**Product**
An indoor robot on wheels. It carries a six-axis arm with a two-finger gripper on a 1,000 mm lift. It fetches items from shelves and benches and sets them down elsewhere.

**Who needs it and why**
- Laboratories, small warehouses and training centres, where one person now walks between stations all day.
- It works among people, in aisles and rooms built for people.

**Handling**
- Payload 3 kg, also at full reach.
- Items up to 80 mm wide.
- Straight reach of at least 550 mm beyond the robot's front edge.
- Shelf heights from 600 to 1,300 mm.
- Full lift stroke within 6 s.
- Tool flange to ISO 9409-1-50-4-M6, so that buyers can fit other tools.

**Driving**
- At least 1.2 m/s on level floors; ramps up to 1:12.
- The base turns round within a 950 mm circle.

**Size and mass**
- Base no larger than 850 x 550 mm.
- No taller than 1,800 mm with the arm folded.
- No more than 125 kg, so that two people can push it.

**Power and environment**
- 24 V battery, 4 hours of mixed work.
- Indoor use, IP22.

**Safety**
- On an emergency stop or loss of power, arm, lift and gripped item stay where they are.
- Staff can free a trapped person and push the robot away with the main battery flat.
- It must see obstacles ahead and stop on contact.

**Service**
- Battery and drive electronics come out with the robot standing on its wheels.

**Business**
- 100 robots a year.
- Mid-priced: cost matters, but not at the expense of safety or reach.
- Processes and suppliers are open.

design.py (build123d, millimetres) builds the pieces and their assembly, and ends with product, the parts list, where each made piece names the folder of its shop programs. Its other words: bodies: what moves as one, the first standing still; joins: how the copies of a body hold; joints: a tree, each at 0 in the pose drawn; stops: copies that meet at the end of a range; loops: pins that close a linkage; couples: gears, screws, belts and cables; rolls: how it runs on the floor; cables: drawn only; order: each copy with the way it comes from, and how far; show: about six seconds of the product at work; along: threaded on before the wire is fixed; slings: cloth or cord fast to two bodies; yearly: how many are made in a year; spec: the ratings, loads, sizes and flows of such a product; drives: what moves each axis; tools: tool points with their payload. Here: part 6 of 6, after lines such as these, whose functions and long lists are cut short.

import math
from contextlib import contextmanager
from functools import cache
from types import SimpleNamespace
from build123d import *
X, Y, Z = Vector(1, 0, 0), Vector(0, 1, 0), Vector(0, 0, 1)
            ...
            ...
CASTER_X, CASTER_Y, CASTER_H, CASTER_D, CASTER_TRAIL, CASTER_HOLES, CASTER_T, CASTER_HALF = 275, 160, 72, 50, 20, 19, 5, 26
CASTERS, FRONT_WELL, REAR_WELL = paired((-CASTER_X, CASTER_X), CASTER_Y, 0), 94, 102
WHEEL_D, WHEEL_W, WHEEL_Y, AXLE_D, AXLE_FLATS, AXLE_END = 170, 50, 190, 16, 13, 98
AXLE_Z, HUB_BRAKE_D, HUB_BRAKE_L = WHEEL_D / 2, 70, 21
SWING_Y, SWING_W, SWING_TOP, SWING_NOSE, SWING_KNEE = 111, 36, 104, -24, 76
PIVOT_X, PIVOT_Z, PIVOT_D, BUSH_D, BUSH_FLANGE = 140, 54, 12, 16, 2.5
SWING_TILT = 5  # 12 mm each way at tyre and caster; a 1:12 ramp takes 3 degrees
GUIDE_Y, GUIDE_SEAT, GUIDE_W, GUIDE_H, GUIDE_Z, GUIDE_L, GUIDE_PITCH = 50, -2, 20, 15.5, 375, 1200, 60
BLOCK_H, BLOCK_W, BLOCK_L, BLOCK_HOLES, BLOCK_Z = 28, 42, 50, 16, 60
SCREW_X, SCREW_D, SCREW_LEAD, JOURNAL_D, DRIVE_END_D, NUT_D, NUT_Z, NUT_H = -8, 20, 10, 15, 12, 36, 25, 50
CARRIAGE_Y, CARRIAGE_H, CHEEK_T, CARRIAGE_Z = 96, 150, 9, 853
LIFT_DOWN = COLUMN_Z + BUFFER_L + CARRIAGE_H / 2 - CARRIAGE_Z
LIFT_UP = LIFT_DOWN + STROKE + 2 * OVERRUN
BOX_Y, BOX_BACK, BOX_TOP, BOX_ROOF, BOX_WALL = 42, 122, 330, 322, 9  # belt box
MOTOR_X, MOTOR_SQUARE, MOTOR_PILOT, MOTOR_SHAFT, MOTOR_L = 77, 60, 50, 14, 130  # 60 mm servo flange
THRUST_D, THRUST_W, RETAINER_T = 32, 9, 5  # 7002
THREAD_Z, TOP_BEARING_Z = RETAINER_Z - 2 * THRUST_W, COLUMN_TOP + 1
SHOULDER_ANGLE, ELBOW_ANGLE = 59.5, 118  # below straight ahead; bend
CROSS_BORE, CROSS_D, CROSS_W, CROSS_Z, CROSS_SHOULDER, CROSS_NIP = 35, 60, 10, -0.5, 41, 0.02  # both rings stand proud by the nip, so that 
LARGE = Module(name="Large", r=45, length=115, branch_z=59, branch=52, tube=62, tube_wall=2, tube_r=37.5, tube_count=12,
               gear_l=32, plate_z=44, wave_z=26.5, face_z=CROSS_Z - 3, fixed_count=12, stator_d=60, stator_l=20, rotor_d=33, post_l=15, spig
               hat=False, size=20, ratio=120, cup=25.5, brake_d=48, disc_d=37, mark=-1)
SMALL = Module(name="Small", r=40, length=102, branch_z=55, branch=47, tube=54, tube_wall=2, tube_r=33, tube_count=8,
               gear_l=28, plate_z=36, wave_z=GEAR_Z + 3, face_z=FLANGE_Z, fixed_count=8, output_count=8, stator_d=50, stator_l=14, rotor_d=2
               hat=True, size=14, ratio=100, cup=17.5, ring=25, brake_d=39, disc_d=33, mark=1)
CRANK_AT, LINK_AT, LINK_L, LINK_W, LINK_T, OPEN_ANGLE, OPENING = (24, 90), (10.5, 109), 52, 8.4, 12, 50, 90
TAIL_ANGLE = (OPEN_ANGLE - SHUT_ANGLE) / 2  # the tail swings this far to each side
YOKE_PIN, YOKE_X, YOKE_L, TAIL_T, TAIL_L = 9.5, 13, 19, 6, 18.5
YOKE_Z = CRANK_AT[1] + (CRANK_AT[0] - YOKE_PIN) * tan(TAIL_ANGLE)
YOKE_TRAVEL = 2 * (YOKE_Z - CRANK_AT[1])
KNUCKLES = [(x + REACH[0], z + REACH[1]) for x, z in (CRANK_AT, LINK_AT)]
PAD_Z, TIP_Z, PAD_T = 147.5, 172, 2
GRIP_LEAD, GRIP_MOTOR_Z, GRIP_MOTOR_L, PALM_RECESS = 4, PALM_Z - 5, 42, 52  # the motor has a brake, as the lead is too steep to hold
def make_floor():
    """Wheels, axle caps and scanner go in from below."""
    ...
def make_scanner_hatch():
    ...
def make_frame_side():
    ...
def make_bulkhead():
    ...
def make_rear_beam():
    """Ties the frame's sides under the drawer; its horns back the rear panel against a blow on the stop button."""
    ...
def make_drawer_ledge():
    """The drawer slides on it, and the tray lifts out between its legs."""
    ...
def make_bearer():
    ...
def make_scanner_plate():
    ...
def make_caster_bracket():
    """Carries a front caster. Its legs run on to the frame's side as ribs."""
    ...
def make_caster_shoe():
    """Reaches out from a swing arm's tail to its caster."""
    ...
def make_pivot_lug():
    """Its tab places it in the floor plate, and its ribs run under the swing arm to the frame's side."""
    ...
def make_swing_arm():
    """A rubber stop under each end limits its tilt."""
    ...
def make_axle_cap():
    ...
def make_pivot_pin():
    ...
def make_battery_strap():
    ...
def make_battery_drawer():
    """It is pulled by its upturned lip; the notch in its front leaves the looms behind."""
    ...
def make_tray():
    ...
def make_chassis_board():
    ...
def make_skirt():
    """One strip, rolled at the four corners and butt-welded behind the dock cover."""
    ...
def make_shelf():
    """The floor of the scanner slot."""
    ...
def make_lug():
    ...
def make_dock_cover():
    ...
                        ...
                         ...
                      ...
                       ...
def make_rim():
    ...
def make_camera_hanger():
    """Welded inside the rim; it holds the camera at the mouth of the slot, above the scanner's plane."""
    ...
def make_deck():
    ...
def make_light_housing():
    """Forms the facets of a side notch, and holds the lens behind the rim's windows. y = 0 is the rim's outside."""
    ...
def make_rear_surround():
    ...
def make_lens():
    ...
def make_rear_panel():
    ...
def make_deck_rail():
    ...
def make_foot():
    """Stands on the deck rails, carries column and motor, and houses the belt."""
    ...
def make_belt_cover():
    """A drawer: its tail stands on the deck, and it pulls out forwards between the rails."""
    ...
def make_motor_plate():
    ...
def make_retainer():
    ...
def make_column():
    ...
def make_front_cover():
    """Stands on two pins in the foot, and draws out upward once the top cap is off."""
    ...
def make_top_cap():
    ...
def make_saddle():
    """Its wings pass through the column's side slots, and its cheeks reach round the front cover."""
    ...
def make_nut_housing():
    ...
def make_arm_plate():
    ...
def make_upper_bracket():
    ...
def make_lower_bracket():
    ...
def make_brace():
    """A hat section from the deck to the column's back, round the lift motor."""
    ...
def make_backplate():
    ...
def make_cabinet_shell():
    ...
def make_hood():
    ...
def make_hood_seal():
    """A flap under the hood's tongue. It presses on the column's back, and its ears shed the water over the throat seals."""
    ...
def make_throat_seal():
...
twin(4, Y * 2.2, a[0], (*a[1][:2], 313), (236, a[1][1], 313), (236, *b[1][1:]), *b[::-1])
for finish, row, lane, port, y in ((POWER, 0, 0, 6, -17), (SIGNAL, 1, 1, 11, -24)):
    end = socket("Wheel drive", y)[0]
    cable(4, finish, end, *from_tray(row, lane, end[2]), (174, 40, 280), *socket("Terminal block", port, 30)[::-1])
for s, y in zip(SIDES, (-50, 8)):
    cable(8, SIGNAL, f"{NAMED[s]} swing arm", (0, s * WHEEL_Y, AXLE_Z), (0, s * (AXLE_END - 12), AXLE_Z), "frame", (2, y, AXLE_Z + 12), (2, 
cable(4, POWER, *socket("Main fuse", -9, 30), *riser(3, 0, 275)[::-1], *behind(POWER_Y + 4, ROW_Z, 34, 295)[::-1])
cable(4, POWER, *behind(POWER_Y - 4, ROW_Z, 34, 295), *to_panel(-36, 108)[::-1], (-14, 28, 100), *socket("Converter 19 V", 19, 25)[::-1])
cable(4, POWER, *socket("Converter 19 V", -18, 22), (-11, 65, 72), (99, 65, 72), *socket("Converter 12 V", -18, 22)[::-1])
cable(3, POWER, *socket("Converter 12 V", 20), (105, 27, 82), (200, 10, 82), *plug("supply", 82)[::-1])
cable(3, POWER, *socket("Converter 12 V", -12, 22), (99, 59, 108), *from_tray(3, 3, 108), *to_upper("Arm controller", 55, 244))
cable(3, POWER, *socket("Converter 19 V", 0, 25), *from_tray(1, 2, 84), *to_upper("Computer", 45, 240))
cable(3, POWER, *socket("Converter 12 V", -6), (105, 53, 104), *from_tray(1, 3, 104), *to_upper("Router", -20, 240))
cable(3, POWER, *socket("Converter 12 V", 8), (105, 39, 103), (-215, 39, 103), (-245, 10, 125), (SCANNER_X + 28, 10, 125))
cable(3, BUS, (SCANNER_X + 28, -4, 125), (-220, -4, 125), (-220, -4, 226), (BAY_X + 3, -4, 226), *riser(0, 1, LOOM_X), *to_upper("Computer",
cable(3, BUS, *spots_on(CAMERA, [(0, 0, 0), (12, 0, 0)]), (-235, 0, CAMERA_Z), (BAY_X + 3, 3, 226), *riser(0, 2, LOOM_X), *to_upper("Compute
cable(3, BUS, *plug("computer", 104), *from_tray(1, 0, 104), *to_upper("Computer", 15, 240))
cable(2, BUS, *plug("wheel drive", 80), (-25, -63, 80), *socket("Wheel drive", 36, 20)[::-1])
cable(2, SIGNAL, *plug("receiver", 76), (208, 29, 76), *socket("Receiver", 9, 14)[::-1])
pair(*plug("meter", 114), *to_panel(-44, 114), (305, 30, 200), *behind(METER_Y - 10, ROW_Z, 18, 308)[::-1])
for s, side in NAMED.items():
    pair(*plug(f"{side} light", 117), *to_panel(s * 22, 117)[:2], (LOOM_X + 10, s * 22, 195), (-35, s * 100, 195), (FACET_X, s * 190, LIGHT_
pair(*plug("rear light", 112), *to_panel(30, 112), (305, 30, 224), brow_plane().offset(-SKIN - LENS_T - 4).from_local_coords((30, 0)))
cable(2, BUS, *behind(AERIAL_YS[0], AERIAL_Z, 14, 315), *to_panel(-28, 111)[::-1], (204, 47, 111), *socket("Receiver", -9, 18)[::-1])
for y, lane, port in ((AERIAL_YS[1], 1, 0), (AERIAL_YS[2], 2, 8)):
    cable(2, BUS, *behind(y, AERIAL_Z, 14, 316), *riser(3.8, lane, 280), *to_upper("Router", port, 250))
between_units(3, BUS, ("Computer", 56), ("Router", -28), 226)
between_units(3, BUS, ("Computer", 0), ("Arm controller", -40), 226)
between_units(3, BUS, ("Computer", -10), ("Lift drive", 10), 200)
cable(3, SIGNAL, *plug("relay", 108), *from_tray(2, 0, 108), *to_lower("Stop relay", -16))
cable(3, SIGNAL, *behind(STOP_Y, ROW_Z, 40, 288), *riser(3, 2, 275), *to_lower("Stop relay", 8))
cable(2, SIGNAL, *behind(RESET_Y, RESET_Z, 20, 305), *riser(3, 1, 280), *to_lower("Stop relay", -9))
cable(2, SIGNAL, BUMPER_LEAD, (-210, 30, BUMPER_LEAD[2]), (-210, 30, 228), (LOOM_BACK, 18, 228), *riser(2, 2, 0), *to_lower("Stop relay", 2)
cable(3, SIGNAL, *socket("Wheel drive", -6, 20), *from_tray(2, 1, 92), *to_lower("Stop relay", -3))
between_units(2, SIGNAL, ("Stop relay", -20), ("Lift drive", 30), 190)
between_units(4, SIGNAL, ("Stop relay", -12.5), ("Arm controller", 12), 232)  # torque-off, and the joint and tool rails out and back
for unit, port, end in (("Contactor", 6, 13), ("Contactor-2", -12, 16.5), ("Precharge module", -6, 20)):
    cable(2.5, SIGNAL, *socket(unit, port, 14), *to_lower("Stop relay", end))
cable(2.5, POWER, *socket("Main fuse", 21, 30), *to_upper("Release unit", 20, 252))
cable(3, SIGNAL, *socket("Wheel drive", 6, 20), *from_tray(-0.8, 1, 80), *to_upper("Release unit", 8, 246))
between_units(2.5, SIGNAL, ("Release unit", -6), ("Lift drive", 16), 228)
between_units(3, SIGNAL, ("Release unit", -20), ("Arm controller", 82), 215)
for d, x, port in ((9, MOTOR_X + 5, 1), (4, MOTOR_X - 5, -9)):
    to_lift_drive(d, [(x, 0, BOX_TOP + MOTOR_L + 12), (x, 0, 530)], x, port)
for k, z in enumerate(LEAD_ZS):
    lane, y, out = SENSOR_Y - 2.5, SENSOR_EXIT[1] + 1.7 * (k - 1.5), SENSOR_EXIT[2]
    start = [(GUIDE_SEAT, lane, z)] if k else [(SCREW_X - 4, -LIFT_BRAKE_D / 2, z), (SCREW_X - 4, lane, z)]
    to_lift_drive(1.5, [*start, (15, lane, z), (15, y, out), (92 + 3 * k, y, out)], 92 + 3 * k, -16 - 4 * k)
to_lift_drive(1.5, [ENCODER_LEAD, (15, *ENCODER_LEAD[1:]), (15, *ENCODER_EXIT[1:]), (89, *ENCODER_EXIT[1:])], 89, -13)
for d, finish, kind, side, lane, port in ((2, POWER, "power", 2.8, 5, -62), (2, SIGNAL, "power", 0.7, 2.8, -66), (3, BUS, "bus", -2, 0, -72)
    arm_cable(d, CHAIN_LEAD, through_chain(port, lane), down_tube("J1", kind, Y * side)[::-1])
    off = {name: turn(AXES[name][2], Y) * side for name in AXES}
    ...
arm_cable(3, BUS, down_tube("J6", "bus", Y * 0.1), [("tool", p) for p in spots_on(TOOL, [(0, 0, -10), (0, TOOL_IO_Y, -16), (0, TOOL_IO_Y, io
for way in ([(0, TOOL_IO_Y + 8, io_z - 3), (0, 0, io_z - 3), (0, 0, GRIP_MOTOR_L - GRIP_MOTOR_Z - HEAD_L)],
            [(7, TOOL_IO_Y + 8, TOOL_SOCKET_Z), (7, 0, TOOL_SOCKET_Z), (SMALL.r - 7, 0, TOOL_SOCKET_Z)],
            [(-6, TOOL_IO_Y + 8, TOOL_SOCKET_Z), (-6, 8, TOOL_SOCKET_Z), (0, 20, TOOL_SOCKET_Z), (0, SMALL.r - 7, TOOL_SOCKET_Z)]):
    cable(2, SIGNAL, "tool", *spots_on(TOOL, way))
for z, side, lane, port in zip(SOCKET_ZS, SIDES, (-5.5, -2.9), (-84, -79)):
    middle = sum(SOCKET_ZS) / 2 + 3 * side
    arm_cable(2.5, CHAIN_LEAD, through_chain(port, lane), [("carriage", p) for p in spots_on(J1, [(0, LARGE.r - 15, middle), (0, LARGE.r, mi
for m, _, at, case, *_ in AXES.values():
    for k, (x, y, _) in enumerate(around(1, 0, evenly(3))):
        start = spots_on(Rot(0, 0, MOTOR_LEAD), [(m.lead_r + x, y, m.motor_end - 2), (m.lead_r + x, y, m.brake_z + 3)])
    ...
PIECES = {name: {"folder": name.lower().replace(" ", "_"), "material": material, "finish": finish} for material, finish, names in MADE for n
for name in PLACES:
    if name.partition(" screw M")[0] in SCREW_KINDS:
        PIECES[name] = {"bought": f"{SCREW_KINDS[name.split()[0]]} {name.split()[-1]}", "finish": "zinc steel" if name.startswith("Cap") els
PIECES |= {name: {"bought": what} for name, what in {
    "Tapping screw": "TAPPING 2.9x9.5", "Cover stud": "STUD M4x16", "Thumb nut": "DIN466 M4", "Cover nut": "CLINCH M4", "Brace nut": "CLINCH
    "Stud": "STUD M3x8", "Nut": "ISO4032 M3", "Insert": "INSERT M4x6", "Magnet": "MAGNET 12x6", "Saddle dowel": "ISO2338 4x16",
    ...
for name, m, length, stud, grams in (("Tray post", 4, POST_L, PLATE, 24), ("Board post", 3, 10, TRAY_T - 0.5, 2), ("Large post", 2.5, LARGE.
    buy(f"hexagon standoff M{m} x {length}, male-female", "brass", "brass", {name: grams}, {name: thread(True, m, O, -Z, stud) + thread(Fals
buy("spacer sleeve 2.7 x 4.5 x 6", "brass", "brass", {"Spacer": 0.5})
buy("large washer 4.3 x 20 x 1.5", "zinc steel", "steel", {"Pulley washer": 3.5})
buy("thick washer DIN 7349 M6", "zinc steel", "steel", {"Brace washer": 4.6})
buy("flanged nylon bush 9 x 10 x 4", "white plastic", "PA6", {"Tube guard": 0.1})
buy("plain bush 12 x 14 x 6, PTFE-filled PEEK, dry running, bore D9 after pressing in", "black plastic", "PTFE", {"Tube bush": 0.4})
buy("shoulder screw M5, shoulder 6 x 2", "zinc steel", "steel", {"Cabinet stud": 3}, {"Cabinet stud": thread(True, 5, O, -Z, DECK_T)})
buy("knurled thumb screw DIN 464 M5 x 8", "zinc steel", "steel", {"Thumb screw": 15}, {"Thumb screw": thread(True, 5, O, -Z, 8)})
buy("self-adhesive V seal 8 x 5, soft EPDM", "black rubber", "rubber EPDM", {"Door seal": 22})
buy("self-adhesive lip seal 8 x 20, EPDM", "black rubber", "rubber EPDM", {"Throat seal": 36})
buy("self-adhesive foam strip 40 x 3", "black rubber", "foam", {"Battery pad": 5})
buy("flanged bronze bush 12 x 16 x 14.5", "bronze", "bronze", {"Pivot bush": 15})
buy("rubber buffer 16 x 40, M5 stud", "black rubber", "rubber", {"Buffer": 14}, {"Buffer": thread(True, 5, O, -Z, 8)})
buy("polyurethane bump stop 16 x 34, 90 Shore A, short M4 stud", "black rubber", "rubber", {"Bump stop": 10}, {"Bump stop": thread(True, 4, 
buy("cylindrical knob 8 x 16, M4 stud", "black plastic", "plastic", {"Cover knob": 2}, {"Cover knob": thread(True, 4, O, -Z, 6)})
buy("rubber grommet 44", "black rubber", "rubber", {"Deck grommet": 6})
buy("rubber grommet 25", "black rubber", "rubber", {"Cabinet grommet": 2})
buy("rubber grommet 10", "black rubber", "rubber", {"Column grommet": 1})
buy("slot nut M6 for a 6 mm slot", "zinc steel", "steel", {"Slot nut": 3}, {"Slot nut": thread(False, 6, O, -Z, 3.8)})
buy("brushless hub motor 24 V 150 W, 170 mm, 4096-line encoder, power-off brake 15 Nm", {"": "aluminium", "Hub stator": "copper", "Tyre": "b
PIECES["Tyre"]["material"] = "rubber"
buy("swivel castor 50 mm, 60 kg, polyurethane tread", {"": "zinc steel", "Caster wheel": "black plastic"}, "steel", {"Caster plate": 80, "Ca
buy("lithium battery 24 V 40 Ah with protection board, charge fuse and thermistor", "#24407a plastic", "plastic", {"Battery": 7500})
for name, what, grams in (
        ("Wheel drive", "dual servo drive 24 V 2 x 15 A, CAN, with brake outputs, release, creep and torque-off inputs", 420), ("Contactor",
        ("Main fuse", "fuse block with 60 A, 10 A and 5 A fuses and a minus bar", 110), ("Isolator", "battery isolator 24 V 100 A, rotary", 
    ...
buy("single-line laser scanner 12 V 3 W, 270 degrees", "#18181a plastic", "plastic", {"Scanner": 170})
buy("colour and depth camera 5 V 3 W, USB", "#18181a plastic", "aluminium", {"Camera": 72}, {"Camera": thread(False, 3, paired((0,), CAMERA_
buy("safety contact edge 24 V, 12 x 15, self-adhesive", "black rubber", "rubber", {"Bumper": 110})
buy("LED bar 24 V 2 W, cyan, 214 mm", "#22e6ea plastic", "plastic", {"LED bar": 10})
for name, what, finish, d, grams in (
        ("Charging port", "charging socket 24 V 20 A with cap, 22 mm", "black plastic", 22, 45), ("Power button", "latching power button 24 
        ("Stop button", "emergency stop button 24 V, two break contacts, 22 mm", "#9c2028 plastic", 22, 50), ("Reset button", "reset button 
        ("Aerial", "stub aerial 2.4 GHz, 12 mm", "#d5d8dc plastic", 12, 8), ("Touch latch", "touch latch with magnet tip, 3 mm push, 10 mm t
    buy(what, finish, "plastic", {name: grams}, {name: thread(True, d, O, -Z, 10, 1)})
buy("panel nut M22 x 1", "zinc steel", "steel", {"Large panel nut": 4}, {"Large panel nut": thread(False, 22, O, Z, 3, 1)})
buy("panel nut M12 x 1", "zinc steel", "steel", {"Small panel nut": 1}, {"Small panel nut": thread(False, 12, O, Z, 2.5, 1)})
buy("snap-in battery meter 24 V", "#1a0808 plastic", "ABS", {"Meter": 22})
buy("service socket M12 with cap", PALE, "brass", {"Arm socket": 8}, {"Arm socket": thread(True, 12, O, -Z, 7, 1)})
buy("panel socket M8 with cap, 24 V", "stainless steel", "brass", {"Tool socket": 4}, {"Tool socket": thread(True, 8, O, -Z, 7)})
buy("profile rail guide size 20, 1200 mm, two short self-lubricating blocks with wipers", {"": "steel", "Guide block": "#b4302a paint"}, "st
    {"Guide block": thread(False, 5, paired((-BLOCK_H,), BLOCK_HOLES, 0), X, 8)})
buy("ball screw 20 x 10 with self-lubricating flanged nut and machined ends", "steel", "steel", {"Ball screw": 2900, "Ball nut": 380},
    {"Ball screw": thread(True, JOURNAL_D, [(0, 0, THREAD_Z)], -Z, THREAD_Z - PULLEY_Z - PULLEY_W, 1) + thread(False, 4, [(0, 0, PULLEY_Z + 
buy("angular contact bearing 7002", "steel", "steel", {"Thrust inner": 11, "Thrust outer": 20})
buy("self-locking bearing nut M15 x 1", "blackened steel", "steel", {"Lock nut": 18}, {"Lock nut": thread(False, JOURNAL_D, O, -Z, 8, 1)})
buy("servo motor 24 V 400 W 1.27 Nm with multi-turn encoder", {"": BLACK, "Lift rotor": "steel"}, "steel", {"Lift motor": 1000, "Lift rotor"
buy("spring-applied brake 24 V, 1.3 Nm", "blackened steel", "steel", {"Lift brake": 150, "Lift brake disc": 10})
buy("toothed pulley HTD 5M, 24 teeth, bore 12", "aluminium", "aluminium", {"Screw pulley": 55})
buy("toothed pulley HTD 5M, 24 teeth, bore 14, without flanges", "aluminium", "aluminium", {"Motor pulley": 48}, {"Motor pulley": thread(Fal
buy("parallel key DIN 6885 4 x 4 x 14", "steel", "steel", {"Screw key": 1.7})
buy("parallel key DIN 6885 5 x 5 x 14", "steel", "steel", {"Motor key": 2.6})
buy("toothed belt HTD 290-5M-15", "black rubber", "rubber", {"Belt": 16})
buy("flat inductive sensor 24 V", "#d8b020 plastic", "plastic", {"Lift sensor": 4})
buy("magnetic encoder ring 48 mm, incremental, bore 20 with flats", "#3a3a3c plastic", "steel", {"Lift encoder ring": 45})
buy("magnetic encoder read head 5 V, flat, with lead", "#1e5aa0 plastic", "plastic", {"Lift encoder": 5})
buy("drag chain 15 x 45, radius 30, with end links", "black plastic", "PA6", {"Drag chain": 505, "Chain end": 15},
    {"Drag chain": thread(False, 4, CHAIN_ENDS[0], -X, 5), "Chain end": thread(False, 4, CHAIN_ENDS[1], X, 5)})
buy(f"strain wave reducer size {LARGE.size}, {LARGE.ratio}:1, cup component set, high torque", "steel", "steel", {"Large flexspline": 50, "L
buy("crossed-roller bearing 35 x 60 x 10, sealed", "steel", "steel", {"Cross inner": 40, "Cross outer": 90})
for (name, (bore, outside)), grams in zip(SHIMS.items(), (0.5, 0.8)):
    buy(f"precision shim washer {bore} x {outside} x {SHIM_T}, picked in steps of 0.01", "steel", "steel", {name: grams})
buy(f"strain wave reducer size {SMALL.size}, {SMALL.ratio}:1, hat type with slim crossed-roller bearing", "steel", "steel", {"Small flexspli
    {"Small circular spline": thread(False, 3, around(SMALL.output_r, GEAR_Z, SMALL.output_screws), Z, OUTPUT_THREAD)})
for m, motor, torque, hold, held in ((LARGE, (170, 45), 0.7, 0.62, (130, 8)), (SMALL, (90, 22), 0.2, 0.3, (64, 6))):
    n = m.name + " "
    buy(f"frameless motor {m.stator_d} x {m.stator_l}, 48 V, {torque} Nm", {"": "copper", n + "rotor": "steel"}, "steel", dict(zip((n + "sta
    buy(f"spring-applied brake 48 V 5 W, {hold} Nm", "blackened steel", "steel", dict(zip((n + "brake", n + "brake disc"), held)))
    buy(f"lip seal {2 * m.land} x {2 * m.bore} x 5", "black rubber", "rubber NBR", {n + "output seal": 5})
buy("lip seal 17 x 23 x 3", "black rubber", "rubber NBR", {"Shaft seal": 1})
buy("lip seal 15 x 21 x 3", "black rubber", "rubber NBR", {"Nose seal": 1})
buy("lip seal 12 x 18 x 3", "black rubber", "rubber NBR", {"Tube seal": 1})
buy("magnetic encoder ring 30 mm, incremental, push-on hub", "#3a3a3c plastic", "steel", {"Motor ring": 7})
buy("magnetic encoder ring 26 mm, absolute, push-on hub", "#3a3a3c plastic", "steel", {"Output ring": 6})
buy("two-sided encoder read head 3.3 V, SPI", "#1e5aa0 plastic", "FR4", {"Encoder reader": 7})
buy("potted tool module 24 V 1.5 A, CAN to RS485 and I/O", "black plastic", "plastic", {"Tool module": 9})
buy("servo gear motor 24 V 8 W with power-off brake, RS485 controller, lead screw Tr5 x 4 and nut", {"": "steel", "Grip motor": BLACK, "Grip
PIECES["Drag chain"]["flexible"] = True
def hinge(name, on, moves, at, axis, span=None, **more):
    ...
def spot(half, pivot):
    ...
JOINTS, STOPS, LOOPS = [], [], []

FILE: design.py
for k, (s, side) in enumerate(NAMED.items(), 1):
    JOINTS += [hinge(f"{side} swing", "frame", f"{side} swing arm", (PIVOT_X, s * SWING_Y, PIVOT_Z), -Y, (-SWING_TILT, SWING_TILT), holds_by="load"),
               hinge(f"{side} wheel", f"{side} swing arm", f"{side} wheel", (0, s * WHEEL_Y, AXLE_Z), -Y)]
    STOPS += [{"joint": f"{side} swing", "at": at, "between": [f"Swing arm-{k}", f"Bump stop-{n}"]} for at, n in ((SWING_TILT, 2 * k - 1), (-SWING_TILT, 2 * k))]
for k, (c, seat) in enumerate(zip(CASTERS, CASTER_SEATS), 1):
    JOINTS += [hinge(f"caster {k}", seat, f"caster {k}", (c[0], c[1], CASTER_H - 7), Z), hinge(f"caster wheel {k}", f"caster {k}", f"caster wheel {k}", (c[0] + CASTER_TRAIL, c[1], CASTER_D / 2), -Y)]
JOINTS += [{"name": "lift", "type": "slide", "on": "frame", "moves": "carriage", "at": (GUIDE_SEAT - BLOCK_H / 2, 0, CARRIAGE_Z), "axis": tuple(Z), "range": [LIFT_DOWN, LIFT_UP],
            "after": {"J2": 35}},  # the elbow is lifted clear of the deck
           hinge("lift screw", "frame", "lift screw", (SCREW_X, 0, THREAD_Z + THRUST_W), Z), hinge("lift motor", "frame", "lift motor", (MOTOR_X, 0, BOX_TOP + 10), Z)]
STOPS += [{"joint": "lift", "at": LIFT_DOWN, "between": ["Saddle-1", "Buffer-1"]}, {"joint": "lift", "at": LIFT_UP, "between": ["Nut housing-1", "Buffer-3"]}]
COUPLES = [{"follows": "lift screw", "drive": "lift", "ratio": -360 / SCREW_LEAD, "between": ["Ball screw-1", "Ball nut-1"], "unit": True},
           {"follows": "lift motor", "drive": "lift screw", "between": ["Motor pulley-1", "Screw pulley-1"], "belt": "Belt-1"}]
DRIVES = [{"joint": f"{side} wheel", "by": [f"Hub stator-{k}", f"Hub rotor-{k}"], "rated": 8, "peak": 20, "speed": 1010, "brake": True} for k, side in enumerate(NAMED.values(), 1)]
DRIVES.append({"joint": "lift", "by": ["Lift motor-1", "Lift rotor-1"], "rated": 680, "peak": 1700, "speed": 250, "brake": True})

# J2 to J4 count upward. Rated torque is motor x ratio x 0.72; the reducers bear 64 and 14 Nm on average, 113 and 36 at peak.
# Stretched out with 3 kg between the pads, J1 and J2 hold under their rated torque, and their brakes 74 Nm; the rest of the peak speeds the arm up.
WRIST_ANGLE = 90 - ELBOW_ANGLE + SHOULDER_ANGLE
TRAVEL = {"J1": (-X, 175, 0), "J2": (Y, 175, -SHOULDER_ANGLE), "J3": (Y, 150, ELBOW_ANGLE), "J4": (Y, 175, WRIST_ANGLE), "J5": (Z, 175, 90), "J6": (-X, 175, 0)}
for name, (m, _, at, case, _, link) in AXES.items():
    (axis, half, stands), parts = TRAVEL[name], INSIDE[name]
    on, moves = (link, case) if name in ("J1", "J2") else (case, link)
    JOINTS += [hinge(name, on, moves, (at * Pos(0, 0, m.gear_end - 9 if m.hat else CROSS_Z + CROSS_W / 2)).position, axis, (-half - stands, half - stands)),
               hinge(f"{name} rotor", case, f"{name} rotor", (at * Pos(0, 0, m.stator_z)).position, axis)]
    ratio = m.ratio + 1 if m.hat else -m.ratio
    COUPLES.append({"follows": f"{name} rotor", "drive": name, "ratio": ratio if moves == link else -ratio, "between": [parts.wave, parts.output if moves == link else parts.fixed], "unit": True})
    DRIVES.append({"joint": name, "by": [parts.stator, parts.rotor], "rated": 60.5 if m is LARGE else 14, "peak": 80 if m is LARGE else 28, "speed": 180, "brake": True})

JOINTS += [{"name": "grip", "type": "slide", "on": "tool", "moves": "yoke", "at": spot(GRIPPER, (0, YOKE_Z - 8)), "axis": tuple(X), "range": [0, YOKE_TRAVEL]},
           hinge("grip screw", "tool", "grip screw", spot(GRIPPER, (0, GRIP_MOTOR_Z)), X)]
COUPLES.append({"follows": "grip screw", "drive": "grip", "ratio": -360 / GRIP_LEAD, "between": ["Grip screw-1", "Grip nut-1"], "unit": True})
DRIVES.append({"joint": "grip", "by": ["Grip motor-1", "Grip screw-1"], "rated": 250, "peak": 400, "speed": 12, "brake": True})
STOPS += [{"joint": "grip", "at": 0, "between": ["Yoke-1", "Finger link-1"]}, {"joint": "grip", "at": YOKE_TRAVEL, "between": ["Pad-1", "Pad-2"]}]
for side, half in HALVES.items():
    axis = -turn(half, Y)
    JOINTS += [hinge(f"{side} crank", "tool", f"{side} crank", spot(half, CRANK_AT), axis), hinge(f"{side} link", "tool", f"{side} link", spot(half, LINK_AT), axis),
               hinge(f"{side} finger", f"{side} crank", f"{side} finger", spot(half, KNUCKLES[0]), axis)]
    LOOPS += [{"between": [f"{side} crank", "yoke"], "type": "slot", "at": spot(half, (YOKE_PIN, YOKE_Z)), "axis": tuple(axis), "along": tuple(turn(half, Vector(-cos(TAIL_ANGLE), 0, sin(TAIL_ANGLE))))},
              {"between": [f"{side} finger", f"{side} link"], "at": spot(half, KNUCKLES[1]), "axis": tuple(axis)}]

SHOW = [{"move": {"roll": 400, "lift": 220}, "seconds": 1.2},
        {"move": {"J2": 30, "J3": -60, "J4": 30}, "seconds": 1},
        {"move": {"grip": round(0.7 * YOKE_TRAVEL)}, "seconds": 0.9},
        {"move": {"J2": 5, "J3": -10, "J4": 5, "J1": 35, "J5": -50, "J6": -35}, "seconds": 1.1},
        {"move": {"lift": -290, "J1": 0, "J2": 35, "J3": -60, "J4": 25, "J5": 0, "J6": 90}, "seconds": 2.1},
        {"move": {"grip": 0}, "seconds": 0.9},
        {"move": {"roll": 0, "lift": 0, "J2": 0, "J3": 0, "J4": 0, "J6": 0}, "seconds": 1.2}]


def copies(piece, shape):
    return [shape.moved(place) for place in PLACES[piece]]


if __name__ == "__main__":
    assembly = Compound(children=[
        *copies("Floor", make_floor()),  # Floor
        *copies("Frame side", make_frame_side()),  # Frame side
        *copies("Bulkhead", make_bulkhead()),  # Bulkhead
        *copies("Bearer", make_bearer()),  # Bearer
        *copies("Rear beam", make_rear_beam()),  # Rear beam
        *copies("Drawer ledge", make_drawer_ledge()),  # Drawer ledge
        *copies("Caster bracket", make_caster_bracket()),  # Caster bracket
        *copies("Pivot lug", make_pivot_lug()),  # Pivot lug
        *copies("Caster plate", make_caster_plate()),  # Caster plate
        *copies("Caster fork", make_caster_fork()),  # Caster fork
        *copies("Caster wheel", make_caster_wheel()),  # Caster wheel
        *copies("Swing arm", make_swing_arm()),  # Swing arm
        *copies("Pivot bush", make_pivot_bush()),  # Pivot bush
        *copies("Caster shoe", make_caster_shoe()),  # Caster shoe
        *copies("Pivot pin", make_pivot_pin()),  # Pivot pin
        *copies("Pivot clip", make_pivot_clip()),  # Pivot clip
        *copies("Bump stop", make_bump_stop()),  # Bump stop
        *copies("Skirt", make_skirt()),  # Skirt
        *copies("Stud", make_stud()),  # Stud
        *copies("Dock cover", make_dock_cover()),  # Dock cover
        *copies("Lug", make_lug()),  # Lug
        *copies("Shelf", make_shelf()),  # Shelf
        *copies("Left insert", make_left_insert()),  # Left insert
        *copies("Nut", make_nut()),  # Nut
        *copies("Left trim", make_left_trim()),  # Left trim
        *copies("Right insert", make_right_insert()),  # Right insert
        *copies("Right trim", make_right_trim()),  # Right trim
        *copies("Bumper", make_bumper()),  # Bumper
        *copies("Rim", make_rim()),  # Rim
        *copies("Camera hanger", make_camera_hanger()),  # Camera hanger
        *copies("Camera", make_camera()),  # Camera
        *copies("Light housing", make_light_housing()),  # Light housing
        *copies("Insert", make_insert()),  # Insert
        *copies("LED bar", make_led_bar()),  # LED bar
        *copies("Lens", make_lens()),  # Lens
        *copies("Rear surround", make_rear_surround()),  # Rear surround
        *copies("Rear panel", make_rear_panel()),  # Rear panel
        *copies("Charging port", make_charging_port()),  # Charging port
        *copies("Large panel nut", make_large_panel_nut()),  # Large panel nut
        *copies("Power button", make_power_button()),  # Power button
        *copies("Stop button", make_stop_button()),  # Stop button
        *copies("Reset button", make_reset_button()),  # Reset button
        *copies("Small panel nut", make_small_panel_nut()),  # Small panel nut
        *copies("Aerial", make_aerial()),  # Aerial
        *copies("Meter", make_meter()),  # Meter
        *copies("Tapping screw", make_tapping_screw()),  # Tapping screw
        *copies("Deck", make_deck()),  # Deck
        *copies("Deck grommet", make_deck_grommet()),  # Deck grommet
        *copies("Deck rail", make_deck_rail()),  # Deck rail
        *copies("Slot nut", make_slot_nut()),  # Slot nut
        *copies("Hub stator", make_hub_stator()),  # Hub stator
        *copies("Hub rotor", make_hub_rotor()),  # Hub rotor
        *copies("Tyre", make_tyre()),  # Tyre
        *copies("Axle cap", make_axle_cap()),  # Axle cap
        *copies("Battery drawer", make_battery_drawer()),  # Battery drawer
        *copies("Battery", make_battery()),  # Battery
        *copies("Battery strap", make_battery_strap()),  # Battery strap
        *copies("Battery pad", make_battery_pad()),  # Battery pad
        *copies("Wheel drive", cased(*UNITS["Wheel drive"])),  # Wheel drive
        *copies("Tray post", make_tray_post()),  # Tray post
        *copies("Tray", make_tray()),  # Tray
        *copies("Converter 19 V", cased(*UNITS["Converter 19 V"])),  # Converter 19 V
        *copies("Converter 12 V", cased(*UNITS["Converter 12 V"])),  # Converter 12 V
        *copies("Receiver", cased(*UNITS["Receiver"])),  # Receiver
        *copies("Board post", make_board_post()),  # Board post
        *copies("Chassis board", make_chassis_board()),  # Chassis board
        *copies("Thumb screw", make_thumb_screw()),  # Thumb screw
        *copies("Scanner hatch", make_scanner_hatch()),  # Scanner hatch
        *copies("Scanner plate", make_scanner_plate()),  # Scanner plate
        *copies("Scanner", make_scanner()),  # Scanner
        *copies("Foot", make_foot()),  # Foot
        *copies("Column dowel", make_column_dowel()),  # Column dowel
        *copies("Thrust inner", make_thrust_inner()),  # Thrust inner
        *copies("Thrust outer", make_thrust_outer()),  # Thrust outer
        *copies("Retainer", make_retainer()),  # Retainer
        *copies("Lift brake", make_lift_brake()),  # Lift brake

        *copies("Lift brake disc", make_lift_brake_disc()),  # Lift brake disc
        *copies("Buffer", make_buffer()),  # Buffer
        *copies("Column", make_column()),  # Column
        *copies("Column grommet", make_column_grommet()),  # Column grommet
        *copies("Lift sensor", make_lift_sensor()),  # Lift sensor
        *copies("Lift encoder", make_lift_encoder()),  # Lift encoder
        *copies("Lift encoder ring", make_lift_encoder_ring()),  # Lift encoder ring
        *copies("Guide rail", make_guide_rail()),  # Guide rail
        *copies("Guide block", make_guide_block()),  # Guide block
        *copies("Ball screw", make_ball_screw()),  # Ball screw
        *copies("Ball nut", make_ball_nut()),  # Ball nut
        *copies("Nut housing", make_nut_housing()),  # Nut housing
        *copies("Saddle", make_saddle()),  # Saddle
        *copies("Saddle dowel", make_saddle_dowel()),  # Saddle dowel
        *copies("Lock nut", make_lock_nut()),  # Lock nut
        *copies("Top inner", make_top_inner()),  # Top inner
        *copies("Top outer", make_top_outer()),  # Top outer
        *copies("Screw clip", make_screw_clip()),  # Screw clip
        *copies("Front cover", make_front_cover()),  # Front cover
        *copies("Top cap", make_top_cap()),  # Top cap
        *copies("Cover knob", make_cover_knob()),  # Cover knob
        *copies("Arm plate", make_arm_plate()),  # Arm plate
        *copies("Seat dowel", make_seat_dowel()),  # Seat dowel
        *copies("Screw key", make_screw_key()),  # Screw key
        *copies("Screw pulley", make_screw_pulley()),  # Screw pulley
        *copies("Pulley washer", make_pulley_washer()),  # Pulley washer
        *copies("Lift motor", make_lift_motor()),  # Lift motor
        *copies("Lift rotor", make_lift_rotor()),  # Lift rotor
        *copies("Motor plate", make_motor_plate()),  # Motor plate
        *copies("Motor key", make_motor_key()),  # Motor key
        *copies("Motor pulley", make_motor_pulley()),  # Motor pulley
        *copies("Belt", make_belt()),  # Belt
        *copies("Belt cover", make_belt_cover()),  # Belt cover
        *copies("Cover nut", make_cover_nut()),  # Cover nut
        *copies("Brace", make_brace()),  # Brace
        *copies("Brace nut", make_brace_nut()),  # Brace nut
        *copies("Brace washer", make_brace_washer()),  # Brace washer
        *copies("Backplate", make_backplate()),  # Backplate
        *copies("Arm controller", cased(*UNITS["Arm controller"])),  # Arm controller
        *copies("Release unit", make_release_unit()),  # Release unit
        *copies("Computer", cased(*UNITS["Computer"])),  # Computer
        *copies("Router", cased(*UNITS["Router"])),  # Router
        *copies("Lift drive", cased(*UNITS["Lift drive"])),  # Lift drive
        *copies("Stop relay", cased(*UNITS["Stop relay"])),  # Stop relay
        *copies("Terminal block", cased(*UNITS["Terminal block"])),  # Terminal block
        *copies("Isolator", make_isolator()),  # Isolator
        *copies("Main fuse", cased(*UNITS["Main fuse"])),  # Main fuse
        *copies("Contactor", cased(*UNITS["Contactor"])),  # Contactor
        *copies("Precharge module", cased(*UNITS["Precharge module"])),  # Precharge module
        *copies("Cabinet stud", make_cabinet_stud()),  # Cabinet stud
        *copies("Cabinet shell", make_cabinet_shell()),  # Cabinet shell
        *copies("Door ledge", make_door_ledge()),  # Door ledge
        *copies("Door frame", make_door_frame()),  # Door frame
        *copies("Latch batten", make_latch_batten()),  # Latch batten
        *copies("Hood", make_hood()),  # Hood
        *copies("Lid ledge", make_lid_ledge()),  # Lid ledge
        *copies("Lid frame", make_lid_frame()),  # Lid frame
        *copies("Magnet", make_magnet()),  # Magnet
        *copies("Door seal", make_door_seal()),  # Door seal
        *copies("Hood seal", make_hood_seal()),  # Hood seal
        *copies("Throat seal", make_throat_seal()),  # Throat seal
        *copies("Touch latch", make_touch_latch()),  # Touch latch
        *copies("Cabinet grommet", make_cabinet_grommet()),  # Cabinet grommet
        *copies("Lid gasket", make_lid_gasket()),  # Lid gasket
        *copies("Lid", make_lid()),  # Lid
        *copies("Cover stud", make_cover_stud()),  # Cover stud
        *copies("Thumb nut", make_thumb_nut()),  # Thumb nut
        *copies("Door", make_door()),  # Door
        *copies("Lower bracket", make_lower_bracket()),  # Lower bracket
        *copies("Upper bracket", make_upper_bracket()),  # Upper bracket
        *copies("Drag chain", make_drag_chain()),  # Drag chain
        *copies("Chain end", make_chain_end()),  # Chain end
        *copies("Shoulder housing", make_shoulder_housing()),  # Shoulder housing
        *copies("Collar pin", make_collar_pin()),  # Collar pin
        *copies("Large cartridge", make_large_cartridge()),  # Large cartridge
        *copies("Joint inner", make_joint_inner()),  # Joint inner
        *copies("Joint outer", make_joint_outer()),  # Joint outer
        *copies("Large stator", stator(LARGE)),  # Large stator
        *copies("Large rotor shaft", make_large_rotor_shaft()),  # Large rotor shaft
        *copies("Large rotor", rotor(LARGE)),  # Large rotor
        *copies("Tube bush", make_tube_bush()),  # Tube bush
        *copies("Large bearing plate", make_large_bearing_plate()),  # Large bearing plate
        *copies("Shaft seal", make_shaft_seal()),  # Shaft seal
        *copies("Large flexspline", make_large_flexspline()),  # Large flexspline
        *copies("Large circular spline", make_large_circular_spline()),  # Large circular spline
        *copies("Large wave generator", make_large_wave_generator()),  # Large wave generator
        *copies("Tube seal", make_tube_seal()),  # Tube seal
        *copies("Spline carrier", make_spline_carrier()),  # Spline carrier
        *copies("Output hub", make_output_hub()),  # Output hub
        *copies("Cross inner", make_cross_inner()),  # Cross inner
        *copies("Cross outer", make_cross_outer()),  # Cross outer
        *copies("Inner shim", make_inner_shim()),  # Inner shim
        *copies("Outer shim", make_outer_shim()),  # Outer shim
        *copies("Clamp ring", make_clamp_ring()),  # Clamp ring
        *copies("Bearing collar", make_bearing_collar()),  # Bearing collar
        *copies("Large output seal", output_seal(LARGE)),  # Large output seal
        *copies("Pedestal", make_pedestal()),  # Pedestal
        *copies("Nose seal", make_nose_seal()),  # Nose seal
        *copies("Large cable tube", make_large_cable_tube()),  # Large cable tube
        *copies("Large brake", brake(LARGE)),  # Large brake
        *copies("Large brake disc", brake_disc(LARGE)),  # Large brake disc
        *copies("Large post", make_large_post()),  # Large post
        *copies("Motor ring", make_motor_ring()),  # Motor ring
        *copies("Encoder reader", make_encoder_reader()),  # Encoder reader
        *copies("Output ring", make_output_ring()),  # Output ring
        *copies("Tube guard", make_tube_guard()),  # Tube guard
        *copies("Spacer", make_spacer()),  # Spacer
        *copies("Driver board", make_driver_board()),  # Driver board
        *copies("Connector box", make_connector_box()),  # Connector box
        *copies("Arm socket", make_arm_socket()),  # Arm socket
        *copies("Arm housing", make_arm_housing()),  # Arm housing
        *copies("Tube dowel", make_tube_dowel()),  # Tube dowel
        *copies("Large output flange", make_large_output_flange()),  # Large output flange
        *copies("Upper tube", make_upper_tube()),  # Upper tube
        *copies("Elbow", make_elbow()),  # Elbow
        *copies("Forearm tube", make_forearm_tube()),  # Forearm tube
        *copies("Forearm housing", make_forearm_housing()),  # Forearm housing
        *copies("Small cartridge", make_small_cartridge()),  # Small cartridge
        *copies("Small stator", stator(SMALL)),  # Small stator
        *copies("Small rotor shaft", make_small_rotor_shaft()),  # Small rotor shaft
        *copies("Small rotor", rotor(SMALL)),  # Small rotor
        *copies("Small bearing plate", make_small_bearing_plate()),  # Small bearing plate
        *copies("Small flexspline", make_small_flexspline()),  # Small flexspline
        *copies("Small circular spline", make_small_circular_spline()),  # Small circular spline
        *copies("Small wave generator", make_small_wave_generator()),  # Small wave generator
        *copies("Small output seal", output_seal(SMALL)),  # Small output seal
        *copies("Small output flange", make_small_output_flange()),  # Small output flange
        *copies("Small cable tube", make_small_cable_tube()),  # Small cable tube
        *copies("Small brake", brake(SMALL)),  # Small brake
        *copies("Small brake disc", brake_disc(SMALL)),  # Small brake disc
        *copies("Small post", make_small_post()),  # Small post
        *copies("Wrist housing", make_wrist_housing()),  # Wrist housing
        *copies("Tool head", make_tool_head()),  # Tool head
        *copies("Tool module", make_tool_module()),  # Tool module

        *copies("Tool socket", make_tool_socket()),  # Tool socket
        *copies("Large cap", make_large_cap()),  # Large cap
        *copies("Large cap seal", cap_seal(LARGE)),  # Large cap seal
        *copies("Large cap ring", make_large_cap_ring()),  # Large cap ring
        *copies("Small cap", make_small_cap()),  # Small cap
        *copies("Small cap seal", cap_seal(SMALL)),  # Small cap seal
        *copies("Small cap ring", make_small_cap_ring()),  # Small cap ring
        *copies("Tool dowel", make_tool_dowel()),  # Tool dowel
        *copies("Gripper body", make_gripper_body()),  # Gripper body
        *copies("Palm", make_palm()),  # Palm
        *copies("Grip motor", make_grip_motor()),  # Grip motor
        *copies("Grip screw", make_grip_screw()),  # Grip screw
        *copies("Yoke", make_yoke()),  # Yoke
        *copies("Grip nut", make_grip_nut()),  # Grip nut
        *copies("Yoke pin", make_yoke_pin()),  # Yoke pin
        *copies("Cheek", make_cheek()),  # Cheek
        *copies("Crank", make_crank()),  # Crank
        *copies("Finger link", make_finger_link()),  # Finger link
        *copies("Finger pin", make_finger_pin()),  # Finger pin
        *copies("Finger clip", make_finger_clip()),  # Finger clip
        *copies("Finger", make_finger()),  # Finger
        *copies("Pad", make_pad()),  # Pad
        *copies("Palm cover", make_palm_cover()),  # Palm cover
        *copies("Button screw M3x6", button_screw(3, 6)),  # Button screw M3x6
        *copies("Button screw M4x10", button_screw(4, 10)),  # Button screw M4x10
        *copies("Button screw M4x8", button_screw(4, 8)),  # Button screw M4x8
        *copies("Button screw M5x10", button_screw(5, 10)),  # Button screw M5x10
        *copies("Button screw M5x20", button_screw(5, 20)),  # Button screw M5x20
        *copies("Button screw M5x6", button_screw(5, 6)),  # Button screw M5x6
        *copies("Button screw M6x12", button_screw(6, 12)),  # Button screw M6x12
        *copies("Cap screw M2.5x14", cap_screw(2.5, 14)),  # Cap screw M2.5x14
        *copies("Cap screw M2x6", cap_screw(2, 6)),  # Cap screw M2x6
        *copies("Cap screw M3x10", cap_screw(3, 10)),  # Cap screw M3x10
        *copies("Cap screw M3x16", cap_screw(3, 16)),  # Cap screw M3x16
        *copies("Cap screw M3x30", cap_screw(3, 30)),  # Cap screw M3x30
        *copies("Cap screw M3x45", cap_screw(3, 45)),  # Cap screw M3x45
        *copies("Cap screw M3x6", cap_screw(3, 6)),  # Cap screw M3x6
        *copies("Cap screw M3x8", cap_screw(3, 8)),  # Cap screw M3x8
        *copies("Cap screw M4x10", cap_screw(4, 10)),  # Cap screw M4x10
        *copies("Cap screw M4x12", cap_screw(4, 12)),  # Cap screw M4x12
        *copies("Cap screw M4x14", cap_screw(4, 14)),  # Cap screw M4x14
        *copies("Cap screw M4x16", cap_screw(4, 16)),  # Cap screw M4x16
        *copies("Cap screw M4x6", cap_screw(4, 6)),  # Cap screw M4x6
        *copies("Cap screw M4x8", cap_screw(4, 8)),  # Cap screw M4x8
        *copies("Cap screw M5x12", cap_screw(5, 12)),  # Cap screw M5x12
        *copies("Cap screw M5x16", cap_screw(5, 16)),  # Cap screw M5x16
        *copies("Cap screw M5x20", cap_screw(5, 20)),  # Cap screw M5x20
        *copies("Cap screw M5x25", cap_screw(5, 25)),  # Cap screw M5x25
        *copies("Cap screw M5x40", cap_screw(5, 40)),  # Cap screw M5x40
        *copies("Cap screw M5x8", cap_screw(5, 8)),  # Cap screw M5x8
        *copies("Cap screw M6x12", cap_screw(6, 12)),  # Cap screw M6x12
        *copies("Cap screw M6x14", cap_screw(6, 14)),  # Cap screw M6x14
        *copies("Cap screw M6x18", cap_screw(6, 18)),  # Cap screw M6x18
        *copies("Cap screw M6x20", cap_screw(6, 20)),  # Cap screw M6x20
        *copies("Flat screw M3x10", flat_screw(3, 10)),  # Flat screw M3x10
        *copies("Flat screw M3x8", flat_screw(3, 8)),  # Flat screw M3x8
        *copies("Flat screw M4x10", flat_screw(4, 10)),  # Flat screw M4x10
        *copies("Flat screw M4x12", flat_screw(4, 12)),  # Flat screw M4x12
        *copies("Set screw M4x8", set_screw(4, 8)),  # Set screw M4x8
    ])

product = {
    "name": "Mobile manipulator with lift column",
    "yearly": 100,
    "pieces": PIECES,
    "bodies": BODIES,
    "joins": JOINS,
    "joints": JOINTS,
    "stops": STOPS,
    "loops": LOOPS,
    "couples": COUPLES,
    "slings": [["Drag chain-1", "frame", "carriage"]],  # its loop rolls at half the carriage's speed and does not stretch
    "drives": DRIVES,
    "tools": [{"on": "Palm-1", "at": spot(GRIPPER, (0, (PAD_Z + TIP_Z) / 2)), "payload_kg": 3}],
    "rolls": {"along": [-1, 0, 0], "wheels": [[f"{side} wheel", f"Tyre-{k}"] for k, side in enumerate(NAMED.values(), 1)] + [[f"caster wheel {k}", f"Caster wheel-{k}"] for k in range(1, len(CASTERS) + 1)]},
    "cables": CABLES,
    "order": ORDER,
    "show": SHOW,
    "spec": {"grams": 100000, "volts": 24, "run_hours": 4, "ip": 22},
}
